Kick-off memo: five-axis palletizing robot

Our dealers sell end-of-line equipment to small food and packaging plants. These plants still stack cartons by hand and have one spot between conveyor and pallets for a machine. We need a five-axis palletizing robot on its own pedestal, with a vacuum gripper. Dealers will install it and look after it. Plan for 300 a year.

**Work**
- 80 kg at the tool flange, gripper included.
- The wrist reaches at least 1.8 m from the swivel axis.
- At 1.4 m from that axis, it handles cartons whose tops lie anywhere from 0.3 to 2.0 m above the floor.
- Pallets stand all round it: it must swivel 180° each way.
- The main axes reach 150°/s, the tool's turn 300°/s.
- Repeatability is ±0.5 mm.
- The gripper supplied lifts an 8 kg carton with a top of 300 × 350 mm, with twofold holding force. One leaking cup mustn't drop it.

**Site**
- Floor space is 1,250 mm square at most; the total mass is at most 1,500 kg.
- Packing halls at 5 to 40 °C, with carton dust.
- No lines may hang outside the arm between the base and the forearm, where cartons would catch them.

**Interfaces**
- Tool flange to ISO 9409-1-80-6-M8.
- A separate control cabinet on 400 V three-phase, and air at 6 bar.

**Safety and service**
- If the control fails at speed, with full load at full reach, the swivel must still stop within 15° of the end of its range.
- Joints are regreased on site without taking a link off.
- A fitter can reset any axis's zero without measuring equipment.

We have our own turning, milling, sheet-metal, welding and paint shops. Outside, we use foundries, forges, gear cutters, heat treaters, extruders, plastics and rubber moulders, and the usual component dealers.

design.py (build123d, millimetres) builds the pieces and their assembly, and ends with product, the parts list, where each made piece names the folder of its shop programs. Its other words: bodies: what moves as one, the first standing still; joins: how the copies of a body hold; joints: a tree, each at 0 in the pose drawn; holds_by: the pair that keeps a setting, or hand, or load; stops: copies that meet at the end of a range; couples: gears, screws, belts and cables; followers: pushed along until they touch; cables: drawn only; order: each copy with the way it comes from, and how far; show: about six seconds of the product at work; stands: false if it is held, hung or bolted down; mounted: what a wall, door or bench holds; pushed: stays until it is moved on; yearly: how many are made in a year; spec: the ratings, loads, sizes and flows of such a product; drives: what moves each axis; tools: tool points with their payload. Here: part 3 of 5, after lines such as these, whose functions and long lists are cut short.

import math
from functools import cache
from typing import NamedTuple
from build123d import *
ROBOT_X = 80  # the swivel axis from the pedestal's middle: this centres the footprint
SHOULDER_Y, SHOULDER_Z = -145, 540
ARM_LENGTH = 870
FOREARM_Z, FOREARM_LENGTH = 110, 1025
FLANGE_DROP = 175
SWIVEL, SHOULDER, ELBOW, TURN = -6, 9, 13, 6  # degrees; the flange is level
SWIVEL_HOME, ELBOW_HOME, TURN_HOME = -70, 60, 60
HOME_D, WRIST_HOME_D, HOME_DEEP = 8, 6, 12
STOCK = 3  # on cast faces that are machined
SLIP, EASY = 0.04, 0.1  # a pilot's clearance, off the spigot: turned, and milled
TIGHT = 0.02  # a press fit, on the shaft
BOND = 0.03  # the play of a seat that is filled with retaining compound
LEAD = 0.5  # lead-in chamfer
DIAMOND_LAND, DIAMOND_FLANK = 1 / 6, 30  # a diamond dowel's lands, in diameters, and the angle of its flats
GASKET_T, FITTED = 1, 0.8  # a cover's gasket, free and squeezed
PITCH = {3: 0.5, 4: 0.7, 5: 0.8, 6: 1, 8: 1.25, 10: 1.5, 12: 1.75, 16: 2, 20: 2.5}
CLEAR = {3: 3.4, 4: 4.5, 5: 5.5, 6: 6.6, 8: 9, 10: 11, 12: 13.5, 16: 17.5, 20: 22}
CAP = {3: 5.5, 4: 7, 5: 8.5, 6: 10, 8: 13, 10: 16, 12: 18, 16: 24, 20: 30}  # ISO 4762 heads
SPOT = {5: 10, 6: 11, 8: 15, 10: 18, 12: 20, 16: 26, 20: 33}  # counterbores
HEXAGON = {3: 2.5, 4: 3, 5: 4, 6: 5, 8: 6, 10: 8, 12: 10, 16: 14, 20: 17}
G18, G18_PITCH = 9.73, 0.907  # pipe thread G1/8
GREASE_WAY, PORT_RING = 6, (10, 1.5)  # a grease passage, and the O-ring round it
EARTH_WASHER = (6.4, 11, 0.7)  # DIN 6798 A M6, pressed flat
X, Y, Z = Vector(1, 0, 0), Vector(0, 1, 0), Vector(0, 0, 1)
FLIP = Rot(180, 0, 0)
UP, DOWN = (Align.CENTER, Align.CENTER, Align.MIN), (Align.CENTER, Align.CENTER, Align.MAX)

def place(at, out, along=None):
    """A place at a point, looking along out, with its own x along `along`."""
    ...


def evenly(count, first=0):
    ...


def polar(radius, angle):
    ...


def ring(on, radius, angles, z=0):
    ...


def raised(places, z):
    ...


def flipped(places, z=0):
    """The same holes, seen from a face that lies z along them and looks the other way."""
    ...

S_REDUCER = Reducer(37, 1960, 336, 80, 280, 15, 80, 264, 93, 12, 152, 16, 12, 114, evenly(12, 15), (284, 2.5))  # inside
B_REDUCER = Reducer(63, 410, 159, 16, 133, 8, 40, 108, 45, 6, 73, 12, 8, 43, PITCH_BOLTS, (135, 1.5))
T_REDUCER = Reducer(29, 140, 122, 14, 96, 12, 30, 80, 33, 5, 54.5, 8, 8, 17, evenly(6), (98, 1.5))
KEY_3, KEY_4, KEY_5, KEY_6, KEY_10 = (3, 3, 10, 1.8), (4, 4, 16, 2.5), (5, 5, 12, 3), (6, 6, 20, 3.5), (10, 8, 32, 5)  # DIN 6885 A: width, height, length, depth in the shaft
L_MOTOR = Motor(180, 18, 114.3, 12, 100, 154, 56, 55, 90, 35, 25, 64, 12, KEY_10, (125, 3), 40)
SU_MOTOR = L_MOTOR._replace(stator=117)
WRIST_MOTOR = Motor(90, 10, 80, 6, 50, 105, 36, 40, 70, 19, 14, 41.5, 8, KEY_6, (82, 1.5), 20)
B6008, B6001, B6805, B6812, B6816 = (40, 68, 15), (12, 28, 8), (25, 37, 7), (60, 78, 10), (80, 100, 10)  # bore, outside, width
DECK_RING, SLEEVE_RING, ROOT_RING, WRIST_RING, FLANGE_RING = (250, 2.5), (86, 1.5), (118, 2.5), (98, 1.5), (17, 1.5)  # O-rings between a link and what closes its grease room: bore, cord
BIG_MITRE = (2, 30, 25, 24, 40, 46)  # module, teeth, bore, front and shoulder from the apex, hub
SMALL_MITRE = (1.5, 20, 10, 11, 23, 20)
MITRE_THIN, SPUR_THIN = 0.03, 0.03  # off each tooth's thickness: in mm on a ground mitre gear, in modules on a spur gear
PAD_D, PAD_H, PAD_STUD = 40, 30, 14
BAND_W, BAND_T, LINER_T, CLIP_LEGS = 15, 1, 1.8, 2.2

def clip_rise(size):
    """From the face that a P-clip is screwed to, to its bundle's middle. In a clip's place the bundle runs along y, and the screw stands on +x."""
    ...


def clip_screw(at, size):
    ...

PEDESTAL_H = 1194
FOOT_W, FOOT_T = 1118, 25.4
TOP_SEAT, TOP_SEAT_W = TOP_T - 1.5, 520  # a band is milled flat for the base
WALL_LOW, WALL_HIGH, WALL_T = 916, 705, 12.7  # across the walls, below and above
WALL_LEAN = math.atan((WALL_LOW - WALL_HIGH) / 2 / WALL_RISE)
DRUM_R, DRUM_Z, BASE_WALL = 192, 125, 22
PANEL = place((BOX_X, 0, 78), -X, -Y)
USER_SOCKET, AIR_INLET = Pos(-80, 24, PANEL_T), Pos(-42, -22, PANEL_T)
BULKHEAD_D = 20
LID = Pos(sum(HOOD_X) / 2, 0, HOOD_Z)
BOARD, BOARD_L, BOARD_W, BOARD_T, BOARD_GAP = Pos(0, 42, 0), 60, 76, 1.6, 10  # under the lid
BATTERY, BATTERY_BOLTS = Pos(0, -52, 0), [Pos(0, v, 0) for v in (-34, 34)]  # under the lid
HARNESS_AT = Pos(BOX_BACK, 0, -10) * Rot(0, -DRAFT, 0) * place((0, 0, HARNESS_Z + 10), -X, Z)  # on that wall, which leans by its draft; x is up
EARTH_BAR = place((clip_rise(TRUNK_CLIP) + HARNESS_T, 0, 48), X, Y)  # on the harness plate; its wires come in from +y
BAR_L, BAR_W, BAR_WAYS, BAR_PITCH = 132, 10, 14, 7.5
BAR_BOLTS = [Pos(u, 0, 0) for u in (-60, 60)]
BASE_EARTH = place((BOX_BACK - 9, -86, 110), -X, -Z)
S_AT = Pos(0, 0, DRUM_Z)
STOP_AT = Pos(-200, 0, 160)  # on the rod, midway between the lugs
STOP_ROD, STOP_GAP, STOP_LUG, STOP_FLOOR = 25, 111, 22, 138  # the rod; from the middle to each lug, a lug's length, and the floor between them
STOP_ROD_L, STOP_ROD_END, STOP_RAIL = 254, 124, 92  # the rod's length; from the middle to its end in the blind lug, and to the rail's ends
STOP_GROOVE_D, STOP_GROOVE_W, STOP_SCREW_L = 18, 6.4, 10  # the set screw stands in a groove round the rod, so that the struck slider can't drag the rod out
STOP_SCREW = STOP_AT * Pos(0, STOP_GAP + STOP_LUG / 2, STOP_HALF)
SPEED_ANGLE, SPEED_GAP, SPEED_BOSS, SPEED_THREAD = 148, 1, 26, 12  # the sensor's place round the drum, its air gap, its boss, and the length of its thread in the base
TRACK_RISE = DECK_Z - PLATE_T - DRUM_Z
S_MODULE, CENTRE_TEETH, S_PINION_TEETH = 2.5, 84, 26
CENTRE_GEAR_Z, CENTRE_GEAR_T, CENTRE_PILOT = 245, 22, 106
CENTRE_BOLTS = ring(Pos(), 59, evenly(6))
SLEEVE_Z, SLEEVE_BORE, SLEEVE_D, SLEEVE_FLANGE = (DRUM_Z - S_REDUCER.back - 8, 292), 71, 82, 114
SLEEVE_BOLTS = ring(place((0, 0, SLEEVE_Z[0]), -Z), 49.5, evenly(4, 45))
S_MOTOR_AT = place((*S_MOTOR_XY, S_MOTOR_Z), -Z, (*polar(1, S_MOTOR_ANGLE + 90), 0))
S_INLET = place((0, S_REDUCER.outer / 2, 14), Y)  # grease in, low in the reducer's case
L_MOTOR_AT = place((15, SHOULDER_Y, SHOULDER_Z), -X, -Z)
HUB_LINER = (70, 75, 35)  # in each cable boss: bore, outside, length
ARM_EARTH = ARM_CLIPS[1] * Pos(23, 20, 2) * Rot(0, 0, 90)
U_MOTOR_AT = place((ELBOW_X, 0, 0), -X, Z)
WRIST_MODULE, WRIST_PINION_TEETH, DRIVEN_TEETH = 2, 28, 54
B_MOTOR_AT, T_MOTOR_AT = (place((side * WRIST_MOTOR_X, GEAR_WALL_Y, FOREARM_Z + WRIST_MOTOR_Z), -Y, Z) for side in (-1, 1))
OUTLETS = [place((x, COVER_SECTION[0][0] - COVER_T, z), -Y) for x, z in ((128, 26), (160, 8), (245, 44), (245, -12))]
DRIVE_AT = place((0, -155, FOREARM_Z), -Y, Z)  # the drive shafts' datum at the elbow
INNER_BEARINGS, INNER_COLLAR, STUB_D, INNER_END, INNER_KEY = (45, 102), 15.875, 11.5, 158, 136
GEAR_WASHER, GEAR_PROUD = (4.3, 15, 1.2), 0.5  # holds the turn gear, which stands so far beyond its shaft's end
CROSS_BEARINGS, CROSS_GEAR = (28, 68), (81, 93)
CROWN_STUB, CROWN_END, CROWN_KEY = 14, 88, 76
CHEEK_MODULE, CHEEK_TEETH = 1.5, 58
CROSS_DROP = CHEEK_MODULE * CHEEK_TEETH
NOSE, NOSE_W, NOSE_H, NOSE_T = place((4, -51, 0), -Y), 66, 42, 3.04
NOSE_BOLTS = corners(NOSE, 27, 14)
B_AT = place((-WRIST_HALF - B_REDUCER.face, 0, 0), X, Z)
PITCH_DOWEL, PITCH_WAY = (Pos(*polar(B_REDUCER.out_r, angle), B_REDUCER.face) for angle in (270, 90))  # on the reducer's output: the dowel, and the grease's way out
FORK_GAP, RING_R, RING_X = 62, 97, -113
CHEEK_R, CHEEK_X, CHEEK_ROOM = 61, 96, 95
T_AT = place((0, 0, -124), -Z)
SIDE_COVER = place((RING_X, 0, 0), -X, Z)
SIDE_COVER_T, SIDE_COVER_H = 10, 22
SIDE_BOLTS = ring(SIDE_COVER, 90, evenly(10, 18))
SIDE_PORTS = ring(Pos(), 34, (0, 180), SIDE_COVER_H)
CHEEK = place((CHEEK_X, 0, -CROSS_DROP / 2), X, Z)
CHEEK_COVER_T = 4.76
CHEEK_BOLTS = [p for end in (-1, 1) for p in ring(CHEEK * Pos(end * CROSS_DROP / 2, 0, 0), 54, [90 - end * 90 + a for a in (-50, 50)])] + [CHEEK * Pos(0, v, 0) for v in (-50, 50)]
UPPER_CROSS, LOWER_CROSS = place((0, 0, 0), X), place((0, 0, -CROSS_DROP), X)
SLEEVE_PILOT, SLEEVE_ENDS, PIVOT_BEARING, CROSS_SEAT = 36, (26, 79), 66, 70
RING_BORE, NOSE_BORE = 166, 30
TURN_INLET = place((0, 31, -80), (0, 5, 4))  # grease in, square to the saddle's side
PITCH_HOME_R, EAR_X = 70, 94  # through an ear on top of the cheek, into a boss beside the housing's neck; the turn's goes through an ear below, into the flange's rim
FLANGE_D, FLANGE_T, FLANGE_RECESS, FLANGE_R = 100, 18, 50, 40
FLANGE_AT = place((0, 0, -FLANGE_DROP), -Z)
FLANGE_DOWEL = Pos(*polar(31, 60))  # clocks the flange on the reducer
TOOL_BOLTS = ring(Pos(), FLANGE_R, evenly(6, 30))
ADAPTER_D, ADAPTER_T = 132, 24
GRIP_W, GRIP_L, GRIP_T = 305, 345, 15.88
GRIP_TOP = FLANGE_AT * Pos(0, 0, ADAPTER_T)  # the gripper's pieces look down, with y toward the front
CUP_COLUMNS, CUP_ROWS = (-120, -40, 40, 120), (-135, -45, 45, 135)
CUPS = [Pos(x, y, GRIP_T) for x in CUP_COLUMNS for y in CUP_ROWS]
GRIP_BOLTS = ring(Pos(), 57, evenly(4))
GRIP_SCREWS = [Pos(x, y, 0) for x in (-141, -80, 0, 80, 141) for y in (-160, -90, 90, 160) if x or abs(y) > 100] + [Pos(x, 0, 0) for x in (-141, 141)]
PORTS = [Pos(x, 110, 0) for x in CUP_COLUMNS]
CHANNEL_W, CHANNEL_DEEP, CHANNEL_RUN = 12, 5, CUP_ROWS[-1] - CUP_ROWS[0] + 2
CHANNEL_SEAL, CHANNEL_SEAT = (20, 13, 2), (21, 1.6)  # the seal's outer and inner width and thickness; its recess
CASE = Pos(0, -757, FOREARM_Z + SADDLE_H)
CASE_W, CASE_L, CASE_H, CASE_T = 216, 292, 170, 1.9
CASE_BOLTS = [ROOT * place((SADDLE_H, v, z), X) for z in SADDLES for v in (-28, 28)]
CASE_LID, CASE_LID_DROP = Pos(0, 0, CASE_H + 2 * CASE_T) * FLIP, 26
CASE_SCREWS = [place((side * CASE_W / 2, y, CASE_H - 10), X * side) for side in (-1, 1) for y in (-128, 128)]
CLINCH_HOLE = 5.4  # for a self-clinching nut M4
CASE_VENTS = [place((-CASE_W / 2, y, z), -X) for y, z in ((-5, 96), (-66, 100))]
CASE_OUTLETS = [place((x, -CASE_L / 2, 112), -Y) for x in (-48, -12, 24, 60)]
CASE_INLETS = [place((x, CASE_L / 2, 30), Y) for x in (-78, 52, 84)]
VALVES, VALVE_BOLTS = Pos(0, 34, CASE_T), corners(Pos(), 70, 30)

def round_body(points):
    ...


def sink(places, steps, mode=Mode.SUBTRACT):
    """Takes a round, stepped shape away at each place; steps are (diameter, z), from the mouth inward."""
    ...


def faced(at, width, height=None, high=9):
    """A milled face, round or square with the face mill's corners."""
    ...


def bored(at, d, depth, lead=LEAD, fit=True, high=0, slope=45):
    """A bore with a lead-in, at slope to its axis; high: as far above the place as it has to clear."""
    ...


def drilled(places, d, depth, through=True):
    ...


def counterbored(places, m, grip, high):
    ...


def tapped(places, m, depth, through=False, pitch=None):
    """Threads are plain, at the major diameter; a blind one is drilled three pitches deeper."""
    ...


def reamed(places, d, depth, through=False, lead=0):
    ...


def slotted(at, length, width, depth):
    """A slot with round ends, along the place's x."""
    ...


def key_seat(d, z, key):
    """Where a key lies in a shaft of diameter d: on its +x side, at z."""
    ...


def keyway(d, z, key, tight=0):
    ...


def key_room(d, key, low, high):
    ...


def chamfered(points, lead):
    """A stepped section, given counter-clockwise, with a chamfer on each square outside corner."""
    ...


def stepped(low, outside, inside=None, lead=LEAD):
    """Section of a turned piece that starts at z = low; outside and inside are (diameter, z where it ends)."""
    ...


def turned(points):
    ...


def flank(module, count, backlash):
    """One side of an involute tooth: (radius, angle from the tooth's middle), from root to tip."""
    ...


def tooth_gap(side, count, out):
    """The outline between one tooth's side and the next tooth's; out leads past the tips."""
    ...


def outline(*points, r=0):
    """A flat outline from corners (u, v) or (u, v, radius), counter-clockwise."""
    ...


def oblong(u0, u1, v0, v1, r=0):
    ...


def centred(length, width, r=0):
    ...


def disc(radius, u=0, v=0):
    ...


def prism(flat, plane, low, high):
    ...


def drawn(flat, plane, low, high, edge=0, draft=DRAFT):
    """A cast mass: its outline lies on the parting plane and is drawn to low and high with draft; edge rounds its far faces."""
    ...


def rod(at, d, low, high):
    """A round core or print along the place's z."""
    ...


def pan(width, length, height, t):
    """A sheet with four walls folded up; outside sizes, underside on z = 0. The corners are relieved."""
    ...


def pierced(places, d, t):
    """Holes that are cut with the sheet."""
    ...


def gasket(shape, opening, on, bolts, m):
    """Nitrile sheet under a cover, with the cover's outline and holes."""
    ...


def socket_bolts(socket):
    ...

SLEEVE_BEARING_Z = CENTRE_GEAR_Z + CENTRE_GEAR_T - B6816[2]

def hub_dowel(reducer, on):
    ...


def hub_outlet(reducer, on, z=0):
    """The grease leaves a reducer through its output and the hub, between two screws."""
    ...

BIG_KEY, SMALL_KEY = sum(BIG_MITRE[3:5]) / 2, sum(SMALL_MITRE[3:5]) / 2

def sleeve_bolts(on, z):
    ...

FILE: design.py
def make_inspection_cover():
    """The mitre gears are greased through here."""
    with BuildPart() as cover:
        extrude(centred(NOSE_W, NOSE_H, 6), NOSE_T)
        pierced([NOSE.inverse() * p for p in raised(NOSE_BOLTS, NOSE_T)], CLEAR[4], NOSE_T)
    return cover.part


T_SEAT = -T_AT.position.Z
FORK_EARS = ((FORK_GAP + 1, PITCH_HOME_R), (73, FLANGE_T / 2 - FLANGE_DROP))  # for the homing pins: where each begins, and its hole's height


def fork_saddle():
    """Carries the pitch torque from the ring to the flange's boss; it is widest at the ring."""
    def section(x, half):
        side = [(half, -T_SEAT + 9.5, 3), (half, -103, 10), (17.5, -FORK_GAP - 1, 18)]
        return Plane.YZ.offset(x) * outline((0, -T_SEAT + 8, 100), *side, (0, -FORK_GAP, 40), *[(-y, z, r) for y, z, r in side[::-1]])
    with BuildPart() as saddle:
        loft([section(-80, 55), section(80, 44)], ruled=True)
    return saddle.part


@cache
def fork_outside():
    ring_side = outline((-RING_R, 0), (-68, -T_SEAT + 3, 12), (0, -T_SEAT + 1), (68, -T_SEAT + 3, 12), (RING_R, 0))
    slab = lambda a, b: drawn(oblong(a, b, -T_SEAT - 4, 120), Plane.XZ, -110, 110, draft=1.1)
    with BuildPart() as fork:
        add(prism(disc(RING_R), Plane.YZ, -130, 0) & slab(RING_X - STOCK - 2, -FORK_GAP))
        add(prism(ring_side, Plane.YZ, -130, 0) & drawn(oblong(-88, -FORK_GAP, -T_SEAT - 4, -36), Plane.XZ, -110, 110, draft=1.1))
        cheek = outline((-CHEEK_R, -CROSS_DROP - CHEEK_R), (CHEEK_R, -CROSS_DROP - CHEEK_R), (CHEEK_R, CHEEK_R), (-CHEEK_R, CHEEK_R), r=CHEEK_R - 0.5)
        add(prism(cheek, Plane.YZ, 0, 130) & drawn(oblong(FORK_GAP, CHEEK_X + STOCK + 2, -170, 80), Plane.XZ, -70, 70, draft=1.1))
        add(fork_saddle())
        fillet(fork.edges(Select.NEW), 5)
        add(round_body([(0, -140), (134, -140), (134, -114), (124, -107), (58, -82), (0, -78)]) & drawn(oblong(-90, 90, -T_SEAT - STOCK - 1.5, 0), Plane.XZ, -90, 90))
        for (x, z), root in zip(FORK_EARS, (CHEEK_R - 10, 10 - CHEEK_R - CROSS_DROP)):
            add(drawn(oblong(x, EAR_X, min(root, z - 8), max(root, z + 8), 4), Plane.XZ, -8, 8, 2))
    return fork.part


@cache
def fork_rooms():
    """In the ring, in the cheek and behind the flange."""
    with BuildPart() as cheek:
        add([rod(on, CHEEK_ROOM - 2 * STOCK, PIVOT_BEARING + B6812[2] + STOCK, CHEEK_X + 10) for on in (UPPER_CROSS, LOWER_CROSS)])
        add(rod(UPPER_CROSS, 66, FORK_GAP - 4, CHEEK_X))
    return [UPPER_CROSS * round_body([(0, RING_X - 10), (160, RING_X - 10), (160, -91), (127, -91), (127, 4 - FORK_GAP), (0, 4 - FORK_GAP)]), cheek.part, rod(T_AT, T_REDUCER.pilot - 2 * STOCK, -10, 10)]


def make_wrist_fork():
    cheek = lambda on: on * Pos(0, 0, CHEEK_X)
    seat = B_AT.position.X + B_REDUCER.flange
    with BuildPart() as fork:
        add(fork_outside())
        add(fork_rooms(), mode=Mode.SUBTRACT)
        faced(SIDE_COVER, 2 * RING_R + 8)
        bored(SIDE_COVER, RING_BORE, seat - RING_X)
        bored(place((seat, 0, 0), -X), B_REDUCER.pilot, 29)
        tapped(flipped(B_REDUCER.case_bolts(B_AT, B_REDUCER.flange)), B_REDUCER.case_m, 16)
        tapped(SIDE_BOLTS, 6, 14)
        faced(CHEEK, 250, 160)
        for on in (UPPER_CROSS, LOWER_CROSS):
            bored(cheek(on), CHEEK_ROOM, CHEEK_X - PIVOT_BEARING - B6812[2], lead=0, fit=False)
        bored(UPPER_CROSS * Pos(0, 0, PIVOT_BEARING + B6812[2]), B6812[1] + BOND, B6812[2] + 0.5)  # the bearing finds its own depth: the reducer alone locates the fork
        bored(cheek(UPPER_CROSS), 72, CHEEK_X - FORK_GAP + 2, lead=0, fit=False)
        bored(cheek(LOWER_CROSS), 60, CHEEK_X - CROSS_SEAT, lead=0, fit=False)
        bored(LOWER_CROSS * Pos(0, 0, CROSS_SEAT), SLEEVE_PILOT, CROSS_SEAT + 4)
        tapped(sleeve_bolts(LOWER_CROSS, CROSS_SEAT), 5, 9.5)
        tapped(CHEEK_BOLTS, 5, 13)
        faced(T_AT, 142, high=30)
        bored(T_AT, T_REDUCER.pilot, T_REDUCER.back + 1)
        bored(T_AT, 38, T_SEAT - CROSS_DROP + 4, lead=0, fit=False)
        tapped(T_REDUCER.case_bolts(T_AT), T_REDUCER.case_m, 13)
        tapped([TURN_INLET], 10, 20, through=True, pitch=1)
        for x, z in FORK_EARS:
            reamed([place((EAR_X, 0, z), X)], WRIST_HOME_D, EAR_X - x, through=True)
    return fork.part


def make_side_gasket():
    return gasket(disc(RING_R), disc(RING_BORE / 2 + 0.2), SIDE_COVER, SIDE_BOLTS, 6)


def make_side_cover():
    """Closes the pitch reducer; its pilot enters the fork's ring."""
    section = [(152, -3.3), (RING_BORE - 2 * EASY, -3.3), (RING_BORE - 2 * EASY, 0), (2 * RING_R, 0), (2 * RING_R, SIDE_COVER_T), (128, SIDE_COVER_T), (110, SIDE_COVER_H), (0, SIDE_COVER_H), (0, SIDE_COVER_H - 10), (96, SIDE_COVER_H - 10), (116, 2), (152, 2)]
    with BuildPart() as cover:
        turned(chamfered(section, LEAD))
        drilled([SIDE_COVER.inverse() * p for p in raised(SIDE_BOLTS, SIDE_COVER_T)], CLEAR[6], SIDE_COVER_T)
        tapped(SIDE_PORTS, 10, 10, through=True, pitch=1)
        for side in (-1, 1):
            slotted(Pos(0, 25 * side, SIDE_COVER_H), 62, 18, 5)
    return cover.part


def cheek_outline():
    with BuildSketch() as flat:
        SlotCenterToCenter(CROSS_DROP, 2 * CHEEK_R - 1)
    return flat.sketch


def make_cheek_gasket():
    opening = centred(CROSS_DROP, 60) + [disc(CHEEK_ROOM / 2, end * CROSS_DROP / 2) for end in (-1, 1)]
    return gasket(cheek_outline(), opening, CHEEK, CHEEK_BOLTS, 5)


def make_cheek_cover():
    """The cheek gears are greased through here."""
    with BuildPart() as cover:
        extrude(cheek_outline(), CHEEK_COVER_T)
        pierced([CHEEK.inverse() * p for p in raised(CHEEK_BOLTS, CHEEK_COVER_T)], CLEAR[5], CHEEK_COVER_T)
    return cover.part


# ================================================================ tool flange and gripper: z = 0 is each one's joint face, +z points down
FLANGE_HEADS, FLANGE_PILOT, PILOT_L = -14.2, 20, 2.8
FLANGE_OUTLET = Pos(0, 0, -6)  # the turn's grease comes out in the recess


def make_tool_flange():
    """ISO 9409-1-80-6-M8, with a second dowel hole."""
    with BuildPart() as flange:
        turned(stepped(-FLANGE_T - PILOT_L, [(FLANGE_PILOT - SLIP, -FLANGE_T), (FLANGE_D, 0)], [(0, -6), (FLANGE_RECESS, 0)]))
        counterbored(ring(Pos(), T_REDUCER.out_r, T_REDUCER.out_angles, FLANGE_HEADS), T_REDUCER.out_m, FLANGE_T + FLANGE_HEADS, -FLANGE_HEADS - 6)
        tapped(TOOL_BOLTS, 8, FLANGE_T, through=True)
        reamed([Pos(-FLANGE_R, 0, 0)], 8, 14)
        reamed([Pos(FLANGE_R, 0, 0)], 6, 10)
        reamed(flipped([FLANGE_DOWEL], -FLANGE_T), 6, 9)
        tapped([FLANGE_OUTLET], 10, FLANGE_T + PILOT_L - 6, through=True, pitch=1)
        reamed([Rot(0, 0, TURN_HOME) * place((FLANGE_D / 2, 0, -FLANGE_T / 2), X)], WRIST_HOME_D, 9)
    return flange.part


def make_gripper_adapter():
    with BuildPart() as adapter:
        turned(stepped(-5, [(FLANGE_RECESS - SLIP, 0), (ADAPTER_D, ADAPTER_T)], lead=1))
        counterbored(raised(TOOL_BOLTS, ADAPTER_T - 9), 8, ADAPTER_T - 9, 9)
        tapped(raised(GRIP_BOLTS, ADAPTER_T), 8, ADAPTER_T, through=True)
        reamed([Pos(-FLANGE_R, 0, 0) * FLIP], 8, 13)
    return adapter.part


def gripper_sheet(thickness):
    return prism(oblong(-GRIP_W / 2, GRIP_W / 2, -GRIP_L / 2, GRIP_L / 2), Plane.XY, 0, thickness)


def make_port_plate():
    with BuildPart() as plate:
        add(gripper_sheet(GRIP_T))
        drilled(raised(GRIP_BOLTS, GRIP_T), CLEAR[8], GRIP_T)
        tapped(raised(GRIP_SCREWS, GRIP_T), 6, GRIP_T, through=True)
        tapped(flipped(PORTS), G18, GRIP_T, through=True, pitch=G18_PITCH)
    return plate.part


def make_channel_seal():
    """Lies in a recess round a vacuum channel."""
    outside, inside, thickness = CHANNEL_SEAL
    with BuildPart() as seal:
        with BuildSketch():
            SlotCenterToCenter(CHANNEL_RUN, outside, rotation=90)
            SlotCenterToCenter(CHANNEL_RUN, inside, rotation=90, mode=Mode.SUBTRACT)
        extrude(amount=thickness)
    return seal.part


def make_cup_plate():
    """One vacuum channel for each column of cups."""
    with BuildPart() as plate:
        add(gripper_sheet(GRIP_T))
        for x in CUP_COLUMNS:
            slotted(place((x, 0, 0), -Z, Y), CHANNEL_RUN + CHANNEL_SEAT[0], *CHANNEL_SEAT)
        for x in CUP_COLUMNS:
            slotted(place((x, 0, CHANNEL_SEAT[1]), -Z, Y), CHANNEL_RUN + CHANNEL_W, CHANNEL_W, CHANNEL_DEEP - CHANNEL_SEAT[1])
        drilled(raised(GRIP_BOLTS, GRIP_T), CLEAR[8], GRIP_T)
        drilled(raised(GRIP_SCREWS, GRIP_T), CLEAR[6], GRIP_T)
        tapped(CUPS, G18, GRIP_T - CHANNEL_DEEP, through=True, pitch=G18_PITCH)
    return plate.part


# ================================================================ valve box
def make_valve_box():
    with BuildPart() as box:
        add(pan(CASE_W, CASE_L, CASE_H, CASE_T))
        pierced([CASE.inverse() * p for p in raised(CASE_BOLTS, CASE_T)], CLEAR[8], CASE_T)
        pierced([VALVES * p for p in VALVE_BOLTS], CLEAR[5], CASE_T)
        pierced(CASE_VENTS, 14, CASE_T)
        pierced(CASE_OUTLETS, 12, CASE_T)
        pierced(CASE_INLETS, BULKHEAD_D + 0.4, CASE_T)
        pierced(CASE_SCREWS, CLINCH_HOLE, CASE_T)
    return box.part


def make_valve_box_lid():
    with BuildPart() as lid:
        add(pan(CASE_W + 2 * CASE_T + 0.4, CASE_L + 2 * CASE_T + 6, CASE_LID_DROP, CASE_T))
        pierced([CASE_LID.inverse() * p for p in raised(CASE_SCREWS, CASE_T + 0.2)], CLEAR[4] + 0.5, CASE_T)
    return lid.part


# ================================================================ bought: fasteners
BUTTON = {3: (5.7, 2), 4: (7.6, 2.5), 5: (9.5, 3), 6: (10.5, 4), 10: (17.5, 6)}  # ISO 7380: head, key


def hexagon(across, low, high):
    with BuildPart() as body:
        with BuildSketch(Plane.XY.offset(low)):
            RegularPolygon(across / 2, 6, major_radius=False)
        extrude(amount=high - low)
    return body.part


def shank(m, length):
    return [(0, -length), (m - 1.2, -length), (m, 0.6 - length), (m, 0)]


@cache
def make_cap_screw(m, length):
    with BuildPart() as screw:
        add(round_body([*shank(m, length), (CAP[m], 0), (CAP[m], 0.9 * m), (CAP[m] - 0.18 * m, m), (0, m)]))
        add(hexagon(HEXAGON[m], 0.45 * m, m), mode=Mode.SUBTRACT)
    return screw.part


@cache
def make_button_screw(m, length):
    head, key = BUTTON[m]
    with BuildPart() as screw:
        with BuildSketch(Plane.XZ):
            with BuildLine():
                Polyline((0.35 * m, 0.55 * m), (0, 0.55 * m), *[(d / 2, z) for d, z in shank(m, length)], (head / 2, 0), (head / 2, 0.08 * m))
                RadiusArc((head / 2, 0.08 * m), (0.35 * m, 0.55 * m), -m)
            make_face()
        revolve(axis=Axis.Z)
        add(hexagon(key, 0.2 * m, m), mode=Mode.SUBTRACT)
    return screw.part


def make_set_screw(m, length):
    with BuildPart() as screw:
        add(round_body([*shank(m, length), (0, 0)]))
        add(hexagon(m / 2, -0.39 * m, 0), mode=Mode.SUBTRACT)
    return screw.part


def make_levelling_screw():
    with BuildPart() as screw:
        add(round_body([*shank(20, JACK_L), (0, 0)]))
        add(hexagon(30, 0, 12.5))
    return screw.part


@cache
def make_nut(m, across, height):
    with BuildPart() as nut:
        add(hexagon(across, 0, height))
        Hole(m / 2)
    return nut.part


def make_clinch_nut():
    return round_body([(4, -0.9), (CLINCH_HOLE, -0.9), (CLINCH_HOLE, 0), (7.9, 0), (7.9, 2), (4, 2)])


@cache
def make_washer(bore, outside, thickness):
    return round_body([(bore, 0), (outside, 0), (outside, thickness), (bore, thickness)])


@cache
def make_dowel(d, length):
    return round_body(stepped(0, [(d, length)], lead=d / 10))


@cache
def make_diamond_dowel(d, length):
    """Its lower half is pressed in. The upper half bears on two narrow lands and is relieved along x, so that it only clocks what another dowel or a pilot centres."""
    slope = math.tan(math.radians(DIAMOND_FLANK))
    tip = d / 2 + DIAMOND_LAND * d / 2 / slope
    with BuildPart() as pin:
        add(round_body(stepped(0, [(d + TIGHT, length / 2), (d - SLIP, length)], lead=d / 10)))
        with BuildSketch(Plane.XY.offset(length / 2)):
            Circle(d)
            Polygon((0, -tip), (tip * slope, 0), (0, tip), (-tip * slope, 0), align=None, mode=Mode.SUBTRACT)
        extrude(amount=length / 2, mode=Mode.SUBTRACT)
    return pin.part


def relieved(at, toward):
    """A diamond dowel's place, turned so that its x points at the other dowel or at the pilot."""
    other = (at.inverse() * toward).position
    return at * Rot(0, 0, math.degrees(math.atan2(other.Y, other.X)))


@cache
def make_key(key):
    with BuildPart() as bar:
        with BuildSketch():
            SlotOverall(key[2], key[0])
        extrude(amount=key[1])
    return bar.part


def make_eye_bolt():
    with BuildPart() as eye:
        add(round_body([*shank(16, 27), (35, 0), (35, 6), (26, 12), (0, 12)]))
        with Locations(Plane.XZ * Pos(0, 30.5, 0)):
            Torus(24.5, 7)
    return eye.part


@cache
def make_circlip(clip):
    """Sprung into its groove, against the bearing on z = 0."""
    groove, _, thickness, breadth = clip
    with BuildPart() as spring:
        with BuildSketch():
            Circle(groove / 2)
            with Locations((0, -0.2 * breadth)):
                Circle(groove / 2 - 0.8 * breadth, mode=Mode.SUBTRACT)
            Rectangle(2 * breadth, groove, align=(Align.CENTER, Align.MAX), mode=Mode.SUBTRACT)
        extrude(amount=thickness)
    return spring.part


# ================================================================ bought: bearings, seals and stock gears
@cache
def make_inner_ring(bearing):
    bore, outside, width = bearing
    return round_body(stepped(0, [(bore + 0.32 * (outside - bore), width)], [(bore, width)], lead=0.3))


@cache
def make_outer_ring(bearing):
    """With the balls and shields."""
    bore, outside, width = bearing
    inner, shield = bore + 0.32 * (outside - bore) + 0.1, outside - 0.3 * (outside - bore)
    return round_body(chamfered([(inner, 0.4), (shield, 0.4), (shield, 0), (outside, 0), (outside, width), (shield, width), (shield, width - 0.4), (inner, width - 0.4)], 0.3))


@cache
def make_lip_seal(seal):
    """The open side faces the grease at +z."""
    shaft, outside, width = seal
    case = [(0.93, 0), (1, 0.1), (1, 0.9), (0.93, 1), (0.76, 1), (0.72, 0.28)]
    lip = [(0.3, 0.28), (0.3, 0.95), (0.23, 0.95), (0, 0.72), (0.2, 0.28), (0.22, 0)]
    return round_body([(shaft + a * (outside - shaft), b * width) for a, b in case] + [(shaft + 2 * a * width, b * width) for a, b in lip])


def ring_groove(o_ring, face=0, way=1):
    """A face groove that squeezes its O-ring by a fifth; the metal lies along way."""
    bore, cord = o_ring
    a, b = bore - 0.3 * cord, bore + 2.3 * cord
    return round_body([(a, face), (b, face), (b, face + way * 0.8 * cord), (a, face + way * 0.8 * cord)])


@cache
def make_o_ring(o_ring):
    bore, cord = o_ring
    with BuildPart() as seal:
        Torus((bore + cord) / 2, cord / 2)
    return seal.part


def in_groove(o_ring):
    """The O-ring as it lies in a groove above z = 0."""
    return Pos(0, 0, 0.4 * o_ring[1]) * make_o_ring(o_ring)


@cache
def make_mitre_gear(mitre, key, shim):
    """Straight, ground teeth; the apex of the pitch cone is the origin, and a tooth points along +x."""
    module, count, bore, front, shoulder, hub = mitre
    back = shoulder - shim
    pitch, slant = module * count / 2, math.sqrt(0.5)
    heel = lambda r, a=0: Vector(r * slant * math.cos(a / slant), r * slant * math.sin(a / slant), 2 * pitch - r * slant)
    points = flank(module, count / slant, MITRE_THIN)
    root, tip, toe = heel(points[0][0] - 0.5), heel(points[-1][0]), (front - 0.3) / heel(points[0][0]).Z
    middle = Vector(*polar(slant, 180 / count), slant)
    flat = lambda p: p * (pitch / slant / p.dot(middle))
    gap = lambda f: tooth_gap([flat(heel(r, a)) * f for r, a in points], count, Vector(*polar(module, 180 / count), -module) * f)
    with BuildPart() as gear:
        add(round_body([(bore, front), (2 * (toe * (tip.X + tip.Z) - front), front), (2 * toe * tip.X, toe * tip.Z), (2 * tip.X, tip.Z), (2 * root.X, root.Z), (hub, root.Z), (hub, back),
                        (bore + 2 * LEAD, back), (bore, back - LEAD)]))
        with PolarLocations(0, count):
            add(Solid.make_loft([gap(toe - 0.05), gap(1.05)], ruled=True), mode=Mode.SUBTRACT)
        add(key_room(bore, key, front, back), mode=Mode.SUBTRACT)
    return gear.part


# ================================================================ bought: reducers
def holes(places, d, depth):
    sink(places, [(d, 0), (d, -depth)])


def thread(at, d, length, pitch=None, male=False):
    """A bought piece's thread, from the place inward."""
    return {"male": male, "d": d, "pitch": pitch or PITCH[d], "from": [round(v, 3) for v in at.position], "to": [round(v, 3) for v in (at * Pos(0, 0, -length)).position]}


RUN = 0.1  # between the parts of a unit
OUT_THREAD = {8: 15, 12: 24, 16: 28}
S_CASE_SEAT = 40
S_BORE, S_INPUT = 110, (86, 132, CENTRE_PILOT)  # the input's bore, flange and pilot
INPUT_D, B_INPUT_D, B_INPUT_END = 50, B6805[0], 42
# The two wrist reducers are of the kind whose input runs on two ball bearings in the output, and takes a gear's load
B_INPUT_BEARINGS, T_INPUT_BEARINGS = (-3, B_INPUT_END - B6805[2]), (-T_REDUCER.back, 8)
T_PINION = (22, -1, 5)  # between the turn input's bearings: size, from, to
B_BACK, B_OUT_SEAT = -4, 4.5


def collar(unit):
    return (unit.top - unit.back) / 2


def make_reducer_case(unit):
    """The ring of pins and the main bearings' outer races."""
    bore, z = unit.output + RUN, collar(unit)
    front = unit.pilot - SLIP
    outside = [(unit.pilot - SLIP, 0), (unit.outer, unit.flange)] + [(front, unit.top)] * (unit.top > unit.flange)
    with BuildPart() as case:
        add(round_body(stepped(-unit.back, outside, [(bore, z - 5 - RUN / 2), (bore + 6, z + 5 + RUN / 2), (bore, unit.top)])))
        add(ring_groove(unit.o_ring, *((unit.flange, -1) if unit is B_REDUCER else ())), mode=Mode.SUBTRACT)
        holes(unit.case_bolts(Pos(), unit.flange), CLEAR[unit.case_m], unit.flange)
        if unit is B_REDUCER:  # a back wall round the input, with two windows for the output's screws
            add(round_body([(B_INPUT_D + 1, -unit.back), (bore + 2, -unit.back), (bore + 2, B_BACK - RUN), (B_INPUT_D + 1, B_BACK - RUN)]))
            with BuildSketch(Plane.XY.offset(B_BACK)):
                for end in (0, 180):
                    SlotArc(Edge.make_circle(unit.out_r, start_angle=end - 72, end_angle=end + 72), SPOT[unit.out_m])
            extrude(amount=-unit.back, mode=Mode.SUBTRACT)
        if unit is S_REDUCER:
            holes(unit.case_bolts(Pos(), unit.flange), SPOT[unit.case_m], unit.flange - S_CASE_SEAT)
            sink([S_INLET], [(10, 1), (10, -9), (GREASE_WAY, -9), (GREASE_WAY, (bore - unit.outer) / 2 - 1)])
    return case.part


def carrier(unit, inside, nose=(), low=None):
    """The output, with the cranks and discs inside it."""
    d, z = unit.output - SLIP, collar(unit)
    return round_body(stepped(low or -unit.back, [(d, z - 5), (d + 6, z + 5), (d, unit.face), *nose], inside))


def input_room(d, end):
    """The input gear's room in the carrier, with a groove for its own collar."""
    return [(d + RUN, 2 - RUN / 2), (d + 4 + RUN, 6 + RUN / 2), (d + RUN, end + RUN)]


def input_stem(d, end):
    return [(d, 2), (d + 4, 6), (d, end)]


def output_threads(unit):
    return [thread(p, unit.out_m, OUT_THREAD[unit.out_m]) for p in unit.out_bolts(Pos())]


S_SLEEVE_HOLES = [S_AT.inverse() * p for p in raised(SLEEVE_BOLTS, -8)]
S_INPUT_TOP = CENTRE_GEAR_Z - DRUM_Z


def make_swivel_output():
    unit = S_REDUCER
    with BuildPart() as output:
        add(carrier(unit, [(SLEEVE_D + 2, 5 - RUN), (S_BORE + RUN, 20 - RUN / 2), (S_BORE + 6 + RUN, 26 + RUN / 2), (S_BORE + RUN, unit.face)]))
        holes(unit.out_bolts(Pos()), unit.out_m, OUT_THREAD[unit.out_m])
        holes(S_SLEEVE_HOLES, 6, 15)
        add([ring_groove(DECK_RING, unit.face, -1), ring_groove(SLEEVE_RING, -unit.back)], mode=Mode.SUBTRACT)
    return output.part


def make_swivel_input():
    bore, flange, pilot = S_INPUT
    with BuildPart() as sleeve:
        add(round_body(stepped(5, [(S_BORE, 20), (S_BORE + 6, 26), (S_BORE, S_INPUT_TOP - 18), (flange, S_INPUT_TOP), (pilot - SLIP, S_INPUT_TOP + 3.5)], [(bore, S_INPUT_TOP + 3.5)])))
        holes(raised(CENTRE_BOLTS, S_INPUT_TOP), 6, 13)
    return sleeve.part


def make_arm_output(unit):
    with BuildPart() as output:
        add(carrier(unit, [*input_room(INPUT_D, 20), (0, unit.face)]))
        holes(unit.out_bolts(Pos()), unit.out_m, OUT_THREAD[unit.out_m])
        holes(hub_dowel(unit, Pos()), 10, 13)
        holes([hub_outlet(unit, Pos())], GREASE_WAY, unit.face - collar(unit))  # from the discs' room
        add(hub_outlet(unit, Pos()) * ring_groove(PORT_RING, 0, -1), mode=Mode.SUBTRACT)
    return output.part


def make_arm_input(unit, span):
    """Takes the motor's keyed shaft; span is from the motor's face to the reducer's."""
    low, floor = L_MOTOR.shoulder + 1 - span, L_MOTOR.end + 1 - span
    hub = min(floor + 4, -unit.back - 1)
    with BuildPart() as gear:
        add(round_body(stepped(low, [(56, hub), *input_stem(INPUT_D, 20)], [(L_MOTOR.shaft, floor), (0, 20)])))
        add(key_room(L_MOTOR.shaft, KEY_10, low, floor - 1), mode=Mode.SUBTRACT)
    return gear.part


def make_pitch_output():
    unit = B_REDUCER
    with BuildPart() as output:
        seats = [(B6805[1], B_INPUT_BEARINGS[0] + B6805[2]), (33, B_INPUT_BEARINGS[1]), (B6805[1], unit.face)]
        add(carrier(unit, [*seats, (60, unit.face + 4)], [(B6008[1] - SLIP, unit.face + 4)], B_BACK))
        holes(unit.out_bolts(Pos()), CLEAR[unit.out_m], unit.face)
        holes(unit.out_bolts(Pos(), B_OUT_SEAT - unit.face), SPOT[unit.out_m], B_OUT_SEAT - B_BACK)
        holes([PITCH_DOWEL], 8, 13)
        holes([PITCH_WAY], GREASE_WAY, unit.face - collar(unit))  # from the discs' room
        add(ring_groove(WRIST_RING, unit.face, -1), mode=Mode.SUBTRACT)
    return output.part


def make_pitch_input():
    floor = -B_AT.position.X - CROWN_END - 2
    with BuildPart() as gear:
        add(round_body(stepped(-7, [(B_INPUT_D, B_INPUT_BEARINGS[0] + B6805[2]), (28, B_INPUT_BEARINGS[1]), (B_INPUT_D, B_INPUT_END)], [(0, floor), (CROWN_STUB, B_INPUT_END)])))
        add(key_room(CROWN_STUB, KEY_5, floor + 1, B_INPUT_END), mode=Mode.SUBTRACT)
    return gear.part


T_APEX = CROSS_DROP - T_SEAT  # the last mitre pair's, in the turn reducer's frame


def make_turn_output():
    unit = T_REDUCER
    with BuildPart() as output:
        seats = [(B6001[1], T_INPUT_BEARINGS[0] + B6001[2]), (19, T_PINION[1] - RUN), (T_PINION[0] + 2 * RUN, T_PINION[2] + RUN), (19, T_INPUT_BEARINGS[1]), (B6001[1], T_INPUT_BEARINGS[1] + B6001[2]), (20, 18)]
        add(carrier(unit, [*seats, (GREASE_WAY, unit.face - 4), (FLANGE_PILOT, unit.face)]))
        holes(unit.out_bolts(Pos()), unit.out_m, OUT_THREAD[unit.out_m])
        holes(raised([FLANGE_DOWEL], unit.face), 6, 8)
    return output.part


def make_turn_input():
    with BuildPart() as gear:
        stem = [(B6001[0], T_INPUT_BEARINGS[0] + B6001[2]), (16, T_PINION[1]), (T_PINION[0], T_PINION[2]), (16, T_INPUT_BEARINGS[1]), (B6001[0], T_INPUT_BEARINGS[1] + B6001[2])]
        add(round_body(stepped(T_APEX + SMALL_MITRE[3], [(SMALL_MITRE[2] + TIGHT, T_APEX + SMALL_MITRE[4]), *stem], lead=0.3)))
        keyway(SMALL_MITRE[2], T_APEX + SMALL_KEY, KEY_3)
    return gear.part


# ================================================================ bought: servo motors
SIGNAL_PLUG = 15  # the encoder socket's thread; a plug's other sizes go with its thread


def octagon(across):
    with BuildSketch() as flat:
        RegularPolygon(across / 2, 8, major_radius=False, rotation=22.5)
        fillet(flat.vertices(), across / 12)
    return flat.sketch


def motor_socket(at, d):
    """A square flange and a threaded shell."""
    with BuildPart() as socket:
        add(prism(oblong(-0.65 * d, 0.65 * d, -0.65 * d, 0.65 * d, 2), Plane(at), -6, 2))
        add(rod(at, d, 0, 0.7 * d))
    return socket.part


def rotor_d(motor):
    return round(0.5 * motor.frame)


@cache
def make_stator(motor):
    """With the flange and both end shields."""
    half, journal = motor.frame / 2, motor.shaft + 7 + RUN
    with BuildPart() as stator:
        add(prism(oblong(-half, half, -half, half) & disc(1.15 * motor.bolt_r), Plane.XY, -motor.flange, 0))
        add(prism(octagon(motor.frame - 8), Plane.XY, -motor.stator, -motor.flange))
        for z in (-motor.flange - 14, -motor.stator):
            add(prism(octagon(motor.frame - 4), Plane.XY, z, z + 14))
        add(round_body(stepped(-1, [(motor.pilot - SLIP, 4)])))
        add(round_body([(0, 5), (journal, 5), (journal, -20), (rotor_d(motor) + 1, -20), (rotor_d(motor) + 1, 16 - motor.stator), (journal, 16 - motor.stator), (journal, -motor.stator), (0, -motor.stator)]), mode=Mode.SUBTRACT)
        add(ring_groove(motor.o_ring, 0, -1), mode=Mode.SUBTRACT)
        holes(motor.bolts(Pos(), -motor.flange), CLEAR[motor.bolt_m], motor.flange)
    return stator.part


def motor_key(motor):
    return (motor.shoulder + motor.end) / 2


def end_thread(motor):
    return thread(Pos(0, 0, motor.end), motor.end_m, 2 * motor.end_m + 5)


@cache
def make_rotor(motor):
    """The shaft with its magnets, the brake's disc and the encoder's hub."""
    journal, tail = motor.shaft + 7, -motor.stator - motor.brake
    steps = [(10, tail + 4), (journal, tail + 16), (rotor_d(motor), tail + 22), (journal, 16 + RUN - motor.stator), (rotor_d(motor), -20 - RUN), (journal, motor.shoulder), (motor.shaft - SLIP / 2, motor.end)]
    with BuildPart() as rotor:
        add(round_body(stepped(tail - 20, steps, [(0, end_thread(motor)["to"][2]), (motor.end_m, motor.end)])))
        keyway(motor.shaft, motor_key(motor), motor.key)
    return rotor.part


@cache
def make_brake(motor):
    """Spring-applied, in the rear housing, which carries the power socket."""
    tail, journal = -motor.stator - motor.brake, motor.shaft + 8
    with BuildPart() as brake:
        add(prism(octagon(motor.frame - 6), Plane.XY, tail, -motor.stator))
        chamfer(brake.faces().sort_by(Axis.Z)[0].edges(), 4)
        add(motor_socket(motor.sockets(Pos())[0], motor.plug))
        add(round_body(stepped(tail, [(11, tail + 3), (journal, tail + 15.8), (rotor_d(motor) + 2, tail + 22.2), (journal, -motor.stator)], lead=0.01)), mode=Mode.SUBTRACT)
    return brake.part


@cache
def make_encoder(motor):
    tail = -motor.stator - motor.brake
    with BuildPart() as encoder:
        with Locations((0, 0, tail)):
            Cylinder(motor.encoder_d / 2, motor.encoder, align=DOWN)
        fillet(encoder.faces().sort_by(Axis.Z)[0].edges(), 8)
        add(motor_socket(motor.sockets(Pos())[1], SIGNAL_PLUG))
        holes([Pos(0, 0, tail)], 11, 21)
    return encoder.part


def spout(d):
    """Where the cable leaves a plug."""
    return place((1.7 * d, 0, 1.55 * d), X)

@cache
def make_plug(d):
    """Keyed and angled, with a coupling nut."""
    with BuildPart() as plug:
        add(round_body([(d, 0.2 * d), (1.35 * d, 0.2 * d), (1.35 * d, 0.95 * d), (1.1 * d, d), (1.1 * d, 2 * d), (0.9 * d, 2.1 * d), (0, 2.1 * d), (0, 0.7 * d), (d, 0.7 * d)]))
        add(rod(spout(d), 0.85 * d, -1.7 * d, 0))
    return plug.part


# ================================================================ bought: fittings
JACK_L = 70
CUP_D, CUP_STEM = 30, 5
BULKHEAD_BACK, BULKHEAD_FRONT, LOCK_NUT = 11, 22, 4
SENSOR_TIP, SENSOR_L = 5.5, 36
SPEED_TIP, SPEED_L = TRACK_RISE - SPEED_GAP, 100
SOCKET_BACK, BATTERY_H = 16, 20
EARTH_HOLE, EARTH_B, EARTH_T, EARTH_L, EARTH_TUBE, EARTH_INNER, EARTH_BARREL = 6.4, 10, 1.7, 23, 5.5, 3.8, 8  # the earth lug: its palm, its length and its tube
VALVES_H, VALVE_PORT_Y = 92, -62
PLUNGER_L, PLUNGER_BALL, PLUNGER_STROKE, PLUNGER_OUT = 16, 4.5, 1.5, 0.7  # the ball is pressed in by half its stroke


def make_stop_pad():
    return round_body([*shank(10, PAD_STUD), (PAD_D, 0), (PAD_D, PAD_H - 5), (PAD_D - 10, PAD_H), (0, PAD_H)])


def make_hub_liner():
    """Of a laminate that shrinks little more than the iron, so that it stays tight in the cold."""
    bore, outside, length = HUB_LINER
    return round_body(stepped(-length, [(outside + 4 * TIGHT, 0)], [(bore, 0)], lead=1))


def make_stop_rod():
    with BuildPart() as shaft:
        add(round_body(stepped(-STOP_ROD_END, [(STOP_ROD - SLIP, STOP_ROD_L - STOP_ROD_END)], lead=1)))
        with BuildSketch(Plane.XY.offset(STOP_SCREW.position.Y)):
            Circle(STOP_ROD)
            Circle(STOP_GROOVE_D / 2, mode=Mode.SUBTRACT)
        extrude(amount=STOP_GROOVE_W / 2, both=True, mode=Mode.SUBTRACT)
    return shaft.part


def make_plunger_body():
    """The ball stands out toward +z."""
    with BuildPart() as body:
        add(round_body(stepped(-PLUNGER_L, [(8, 0)], [(0, -10), (PLUNGER_BALL + 0.1, -0.3), (PLUNGER_BALL - 0.1, 0)], lead=0.6)))
        with Locations((0, 0, -PLUNGER_L)):
            Box(10, 1.2, 1.5, align=UP, mode=Mode.SUBTRACT)
    return body.part


def make_plunger_ball():
    with BuildPart() as ball:
        with Locations((0, 0, PLUNGER_STROKE - PLUNGER_BALL / 2)):
            Sphere(PLUNGER_BALL / 2)
    return ball.part


@cache
def make_clip_band(size):
    """A loop with two legs; the screw draws it shut."""
    rise, hole, bend = clip_rise(size), clip_screw(Pos(), size).position.X, 2
    r, upper, end = rise - BAND_T / 2, CLIP_LEGS - BAND_T / 2, hole + BAND_W / 2
    fall = math.degrees(math.asin((rise - upper - bend) / (r + bend)))
    knee = polar(r + bend, fall)[0]
    with BuildPart() as band:
        with BuildLine(Plane.XZ) as path:
            Line((end, BAND_T / 2), (0, BAND_T / 2))
            CenterArc((0, rise), r, -90, -270 - fall)
            CenterArc((knee, upper + bend), bend, 180 - fall, 90 + fall)
            Line((knee, upper), (end, upper))
        with BuildSketch(Plane((end, 0, BAND_T / 2), x_dir=Y, z_dir=-X)):
            Rectangle(BAND_W, BAND_T)
        sweep(path=path.line)
        fillet(band.edges().filter_by(Axis.Z).group_by(Axis.X)[-1], 0.4 * BAND_W)
        holes([Pos(hole, 0, CLIP_LEGS)], 6.4, CLIP_LEGS)
    return band.part


@cache
def make_clip_liner(size):
    """A rubber channel that grips the band's edges."""
    with BuildPart() as liner:
        with BuildSketch(Plane.YZ) as channel:
            add(oblong(-BAND_W / 2 - 1.2, BAND_W / 2 + 1.2, -0.8, BAND_T + LINER_T))
            add([oblong(-BAND_W / 2 - 0.05, BAND_W / 2 + 0.05, -0.05, BAND_T + 0.05), oblong(2 - BAND_W / 2, BAND_W / 2 - 2, -1, 0.1)], mode=Mode.SUBTRACT)
        revolve(channel.sketch, Axis((0, 0, clip_rise(size)), Y), 308)
        split(bisect_by=Plane.XY)
    return liner.part


def make_grease_nipple():
    with BuildPart() as nipple:
        add(round_body([*shank(10, 5.5), (7, 0), (7, 4), (4.8, 6), (6.5, 8), (6.5, 9), (4.5, 10.5), (0, 10.5)]))
        add(hexagon(11, 0, 3))
    return nipple.part


def make_drain_plug():
    with BuildPart() as plug:
        add(round_body([*shank(10, 8), (0, 0)]))
        add(hexagon(5, -4, 0), mode=Mode.SUBTRACT)
    return plug.part


def make_panel_socket(socket):
    """A rectangular housing with its insert and locking pins."""
    at, width, height, span = socket
    with BuildPart() as housing:
        add(prism(centred(width + 8, span + 10, 3), Plane.XY, 0, 4))
        add(prism(oblong(-width / 2 - 2, width / 2 + 2, -height / 2 - 2, height / 2 + 2, 4), Plane.XY, 4, 26))
        add(prism(oblong(1 - width / 2, width / 2 - 1, 1 - height / 2, height / 2 - 1, 2), Plane.XY, -SOCKET_BACK, 0))
        add([rod(place((0, v, 14), X), 6, -width / 2 - 6, width / 2 + 6) for v in (-height / 3, height / 3)])
        add(prism(oblong(2 - width / 2, width / 2 - 2, 2 - height / 2, height / 2 - 2, 2), Plane.XY, 14, 26), mode=Mode.SUBTRACT)
        holes([at.inverse() * p for p in raised(socket_bolts(socket), 4)], CLEAR[4], 4)
    return housing.part


@cache
def make_bulkhead(m, bore):
    """A gland, an air union or a round socket: a thread through the wall, a hexagon and a body."""
    with BuildPart() as body:
        add(round_body([*shank(m, BULKHEAD_BACK), (m + 2, 0), (m + 2, BULKHEAD_FRONT - 3), (m - 2, BULKHEAD_FRONT), (0, BULKHEAD_FRONT)]))
        add(hexagon(m + 4, 0, 5))
        if bore:
            Hole(bore / 2)
    return body.part


def make_blanking_plug():
    with BuildPart() as plug:
        add(round_body([*shank(BULKHEAD_D, BULKHEAD_BACK), (0, 0)]))
        add(hexagon(BULKHEAD_D + 4, 0, 5))
    return plug.part


def make_earth_lug():
    """The wire leaves along +x."""
    end, palm = EARTH_L - EARTH_B / 2, EARTH_WASHER[1] / 2 + 0.5
    with BuildPart() as lug:
        with BuildSketch():
            Circle(EARTH_B / 2)
            Rectangle(palm + 0.1, EARTH_B, align=(Align.MIN, Align.CENTER))
            Circle(EARTH_HOLE / 2, mode=Mode.SUBTRACT)
        extrude(amount=EARTH_T)
        with BuildSketch(Plane.YZ.offset(palm)):  # the flat palm opens into the tube
            with Locations((0, EARTH_T / 2)):
                RectangleRounded(EARTH_B, EARTH_T, 0.2 * EARTH_T)
        with BuildSketch(Plane.YZ.offset(end - EARTH_BARREL)):
            with Locations((0, EARTH_TUBE / 2)):
                RectangleRounded(EARTH_TUBE, EARTH_TUBE, EARTH_TUBE / 2 - 0.02)
        loft()
        with BuildSketch(Plane.YZ.offset(end - EARTH_BARREL)):
            with Locations((0, EARTH_TUBE / 2)):
                Circle(EARTH_TUBE / 2)
        extrude(amount=EARTH_BARREL)
        with BuildSketch(Plane.YZ.offset(end)):
            with Locations((0, EARTH_TUBE / 2)):
                Circle(EARTH_INNER / 2)
        extrude(amount=-EARTH_BARREL, mode=Mode.SUBTRACT)
        with Locations((end - EARTH_BARREL + 1.3, 0, EARTH_TUBE)):
            Cylinder(0.8, EARTH_TUBE, mode=Mode.SUBTRACT)  # to see that the wire is home
    return lug.part


def bar_way(k):
    return place((BAR_PITCH * (k - (BAR_WAYS - 1) / 2), BAR_W / 2, BAR_W / 2), Y)


def make_earth_bar():
    """A hole and a clamping screw for each conductor."""
    ways = [bar_way(k) for k in range(BAR_WAYS)]
    with BuildPart() as bar:
        extrude(centred(BAR_L, BAR_W), BAR_W)
        holes(ways, 5.2, BAR_W)
        holes(raised(BAR_BOLTS, BAR_W), CLEAR[4], BAR_W)
        with Locations(*[(p.position.X, 0, BAR_W) for p in ways]):
            add(round_body([(0, 0), (4, 0), (4, 3), (6.5, 3), (6.5, 5.5), (0, 5.5)]))
            with Locations((0, 0, 5.5)):
                Box(1, 7, 1.2, align=DOWN, mode=Mode.SUBTRACT)
    return bar.part


def make_overrun_sensor():
    return round_body(stepped(SENSOR_TIP - SENSOR_L, [(12, SENSOR_TIP)]))


def make_overspeed_sensor():
    return round_body(stepped(SPEED_TIP - SPEED_L, [(12, SPEED_TIP)], lead=1))


def make_battery():
    with BuildPart() as pack:
        add(prism(oblong(-26, 26, -40, 40, 6), Plane.XY, -BATTERY_H, 0))
        holes(BATTERY_BOLTS, 3, 7)
    return pack.part


def valve_ports():
    return [VALVES * place((p.position.X, VALVE_PORT_Y, VALVES_H - 14), -Y) for p in CASE_OUTLETS]


def make_valve_island():
    """Four ejectors, each with a supply valve, a check valve, a vacuum switch, and a release valve that blows air into the cups' side of the check valve."""
    with BuildPart() as island:
        add(prism(oblong(-80, 80, -40, 40, 3), Plane.XY, 0, 30))
        for p in valve_ports():
            port = VALVES.inverse() * p
            add(prism(oblong(port.position.X - 14, port.position.X + 14, -50, 36, 3), Plane.XY, 30, VALVES_H))
            add(rod(port, 12, -14, 0))
            add([prism(centred(16, 32, 2), Plane.XY.shift_origin((port.position.X, y, 0)), VALVES_H, VALVES_H + 14) for y in (-26, 12)])  # the two valves
        holes(flipped(VALVE_BOLTS), 5, 11)
    return island.part


def make_push_in_fitting():
    with BuildPart() as fitting:
        add(round_body([*shank(G18, 6), (11.8, 0), (11.8, 16.5), (9, 16.5), (9, 19), (0, 19)]))
        add(hexagon(14, 0, 5))
        Hole(2)
        holes([Pos(0, 0, 19)], 6, 16)
    return fitting.part


def make_cup_stem():
    with BuildPart() as stem:
        add(round_body([*shank(G18, 7.5), (8, 0), (8, CUP_STEM + 6), (0, CUP_STEM + 6)]))
        add(hexagon(14, 0, CUP_STEM))
        Hole(1.75)
    return stem.part


def make_cup():
    """Two and a half folds."""
    folds = [(12, 0), (12, 4), (CUP_D - 1, 9), (CUP_D - 7, 12.5), (CUP_D - 1, 16), (CUP_D - 7, 19.5), (CUP_D, 25)]
    return round_body([(d, z + CUP_STEM) for d, z in folds] + [(d - 4, z + CUP_STEM) for d, z in folds[::-1]])


def way(at, direction=Z):
    """A direction of the place, in the product's frame."""
    return (at * Pos(direction)).position - at.position


def listed(vector):
    return [round(v, 4) for v in vector]


def contact(gear, mate):
    """The angle, in the gear's own frame, at which it meets its mate, and the way its teeth move there."""
    local = (gear.inverse() * mate * Pos(Z)).position
    angle = math.degrees(math.atan2(local.Y, local.X))
    return angle, way(gear, Vector(polar(1, angle + 90)))


def sense(gear, mate):
    return math.copysign(1, contact(gear, mate)[1].dot(contact(mate, gear)[1]))


def meshed(gear, teeth, mate, mate_teeth):
    """The gear's place, turned until its teeth lie in its mate's gaps."""
    phase = teeth * contact(gear, mate)[0] - sense(gear, mate) * mate_teeth * contact(mate, gear)[0] - 180
    return gear * Rot(0, 0, phase % 360 / teeth)


BASE = Pos(ROBOT_X, 0, PEDESTAL_H)
HEAD = BASE * Rot(0, 0, SWIVEL)
ARM = HEAD * Pos(0, SHOULDER_Y, SHOULDER_Z) * Rot(SHOULDER, 0, 0)
FORE = ARM * Pos(0, 0, ARM_LENGTH) * Rot(-ELBOW, 0, 0)
WRIST = FORE * Pos(0, -FOREARM_LENGTH, FOREARM_Z)
FORK = WRIST * Rot(ELBOW - SHOULDER, 0, 0)
TOOL = FORK * Rot(0, 0, TURN)

TOP_PLATE = Pos(0, 0, PEDESTAL_H - TOP_SEAT)
WALL_TURNS = evenly(4, 180)
WALLS = [Rot(0, 0, turn) * Pos(0, WALL_LOW / 2, FOOT_T + WALL_T * math.sin(WALL_LEAN)) * Rot(90 + math.degrees(WALL_LEAN), 0, 0) for turn in WALL_TURNS]
GASKETED = Pos(0, 0, FITTED)
PANEL_ON, LID_ON, SIDE_COVER_ON = BASE * PANEL * GASKETED, BASE * LID * GASKETED, FORK * SIDE_COVER * GASKETED
HARNESS, STOP = BASE * HARNESS_AT, BASE * STOP_AT
PLUNGER = STOP * place((STOP_ROD / 2 - SLIP / 2 + PLUNGER_OUT, 0, 0), -X)
EARTHS, BAR_ON = [BASE * BASE_EARTH, ARM * ARM_EARTH], HARNESS * EARTH_BAR
BOARD_AT = LID_ON * BOARD * Pos(0, 0, -BOARD_GAP) * FLIP
BOX = FORE * CASE
FLANGE = TOOL * FLANGE_AT
PORT_PLATE = TOOL * GRIP_TOP
CUP_PLATE = PORT_PLATE * Pos(0, 0, GRIP_T)

S_MOTOR, L_MOTOR_ON, U_MOTOR, B_MOTOR, T_MOTOR = HEAD * S_MOTOR_AT, HEAD * L_MOTOR_AT, FORE * U_MOTOR_AT, FORE * B_MOTOR_AT, FORE * T_MOTOR_AT
CENTRE_GEAR = HEAD * Pos(0, 0, CENTRE_GEAR_Z)
S_ROTOR = meshed(S_MOTOR, S_PINION_TEETH, CENTRE_GEAR, CENTRE_TEETH)
L_ROTOR = L_MOTOR_ON * Rot(0, 0, 180)
REAR_DRIVE, FRONT_DRIVE = FORE * DRIVE_AT, WRIST * place((0, 0, 0), Y, Z)
DRIVE_ENDS = (REAR_DRIVE, FRONT_DRIVE)
B_ROTOR, T_ROTOR = (meshed(motor, WRIST_PINION_TEETH, REAR_DRIVE, DRIVEN_TEETH) for motor in (B_MOTOR, T_MOTOR))
CROWN = meshed(WRIST * place((0, 0, 0), -X), BIG_MITRE[1], FRONT_DRIVE, BIG_MITRE[1])
UPPER_SHAFT = meshed(WRIST * UPPER_CROSS, SMALL_MITRE[1], FRONT_DRIVE, SMALL_MITRE[1])
LOWER_SHAFT = meshed(FORK * LOWER_CROSS, CHEEK_TEETH, UPPER_SHAFT, CHEEK_TEETH)
CROSS_SHAFTS = (UPPER_SHAFT, LOWER_SHAFT)
T_INPUT = meshed(FORK * place((0, 0, -CROSS_DROP), -Z), SMALL_MITRE[1], LOWER_SHAFT, SMALL_MITRE[1])
CROSS_SLEEVES = (WRIST * UPPER_CROSS, FORK * LOWER_CROSS)
TURN_GEAR_FACE = REAR_DRIVE * Pos(0, 0, SMALL_MITRE[3] - GEAR_PROUD) * FLIP


def on(frame, places, z=0):
    return [frame * p * Pos(0, 0, z) for p in places]


def along(frames, *heights):
    return [frame * Pos(0, 0, z) for frame in frames for z in heights]


MOTORS = {"Swivel": (SU_MOTOR, S_MOTOR, "head"), "Shoulder": (L_MOTOR, L_MOTOR_ON, "head"), "Elbow": (SU_MOTOR, U_MOTOR, "forearm"),
          "Pitch": (WRIST_MOTOR, B_MOTOR, "forearm"), "Turn": (WRIST_MOTOR, T_MOTOR, "forearm")}
PLUG_TURNS = {"Swivel": (180, 180), "Shoulder": (150, 180), "Elbow": (180, 180), "Pitch": (150, 215), "Turn": (180, 180)}  # power and encoder plug: toward their cables
POWER_PLUGS, SIGNAL_PLUGS = ([motor.sockets(at)[k] * Rot(0, 0, PLUG_TURNS[name][k]) for name, (motor, at, _) in MOTORS.items()] for k in (0, 1))
SHAFT_BEARINGS = along(DRIVE_ENDS, BIG_MITRE[4], BIG_MITRE[4] + B6008[2]) + along([CROWN], BIG_MITRE[4])
SMALL_BEARINGS = along(DRIVE_ENDS, *INNER_BEARINGS) + along(CROSS_SHAFTS, *CROSS_BEARINGS)
SLEEVE_BEARING, FORK_BEARING = HEAD * Pos(0, 0, SLEEVE_BEARING_Z), WRIST * UPPER_CROSS * Pos(0, 0, PIVOT_BEARING)
INPUT_BEARINGS = {"Pitch": along([WRIST * B_AT], *B_INPUT_BEARINGS), "Turn": along([TOOL * T_AT], *T_INPUT_BEARINGS)}
SMALL_MITRES = (FRONT_DRIVE, *CROSS_SHAFTS, T_INPUT)
MOTOR_KEYS = [at * key_seat(L_MOTOR.shaft, motor_key(L_MOTOR), KEY_10) for at in (S_ROTOR, L_ROTOR, U_MOTOR)]
PINION_KEYS = [at * key_seat(WRIST_MOTOR.shaft, motor_key(WRIST_MOTOR), KEY_6) for at in (B_ROTOR, T_ROTOR)]
BIG_KEYS = [at * key_seat(BIG_MITRE[2], BIG_KEY, KEY_5) for at in (*DRIVE_ENDS, CROWN)] + [CROWN * key_seat(CROWN_STUB, CROWN_KEY, KEY_5)]
SMALL_KEYS = [at * key_seat(SMALL_MITRE[2], SMALL_KEY, KEY_3) for at in (REAR_DRIVE, *SMALL_MITRES)] + [at * key_seat(SMALL_MITRE[2], sum(CROSS_GEAR) / 2, KEY_3) for at in CROSS_SHAFTS]
S_WASHER, WRIST_WASHERS = S_ROTOR * Pos(0, 0, SU_MOTOR.end + 0.5), along((B_ROTOR, T_ROTOR), WRIST_MOTOR.end + 0.5)
AIR_UNIONS = [PANEL_ON * AIR_INLET, FORE * OUTLETS[0], BOX * CASE_INLETS[2]]
USER_SOCKETS = [PANEL_ON * USER_SOCKET, FORE * OUTLETS[1], BOX * CASE_INLETS[1]]
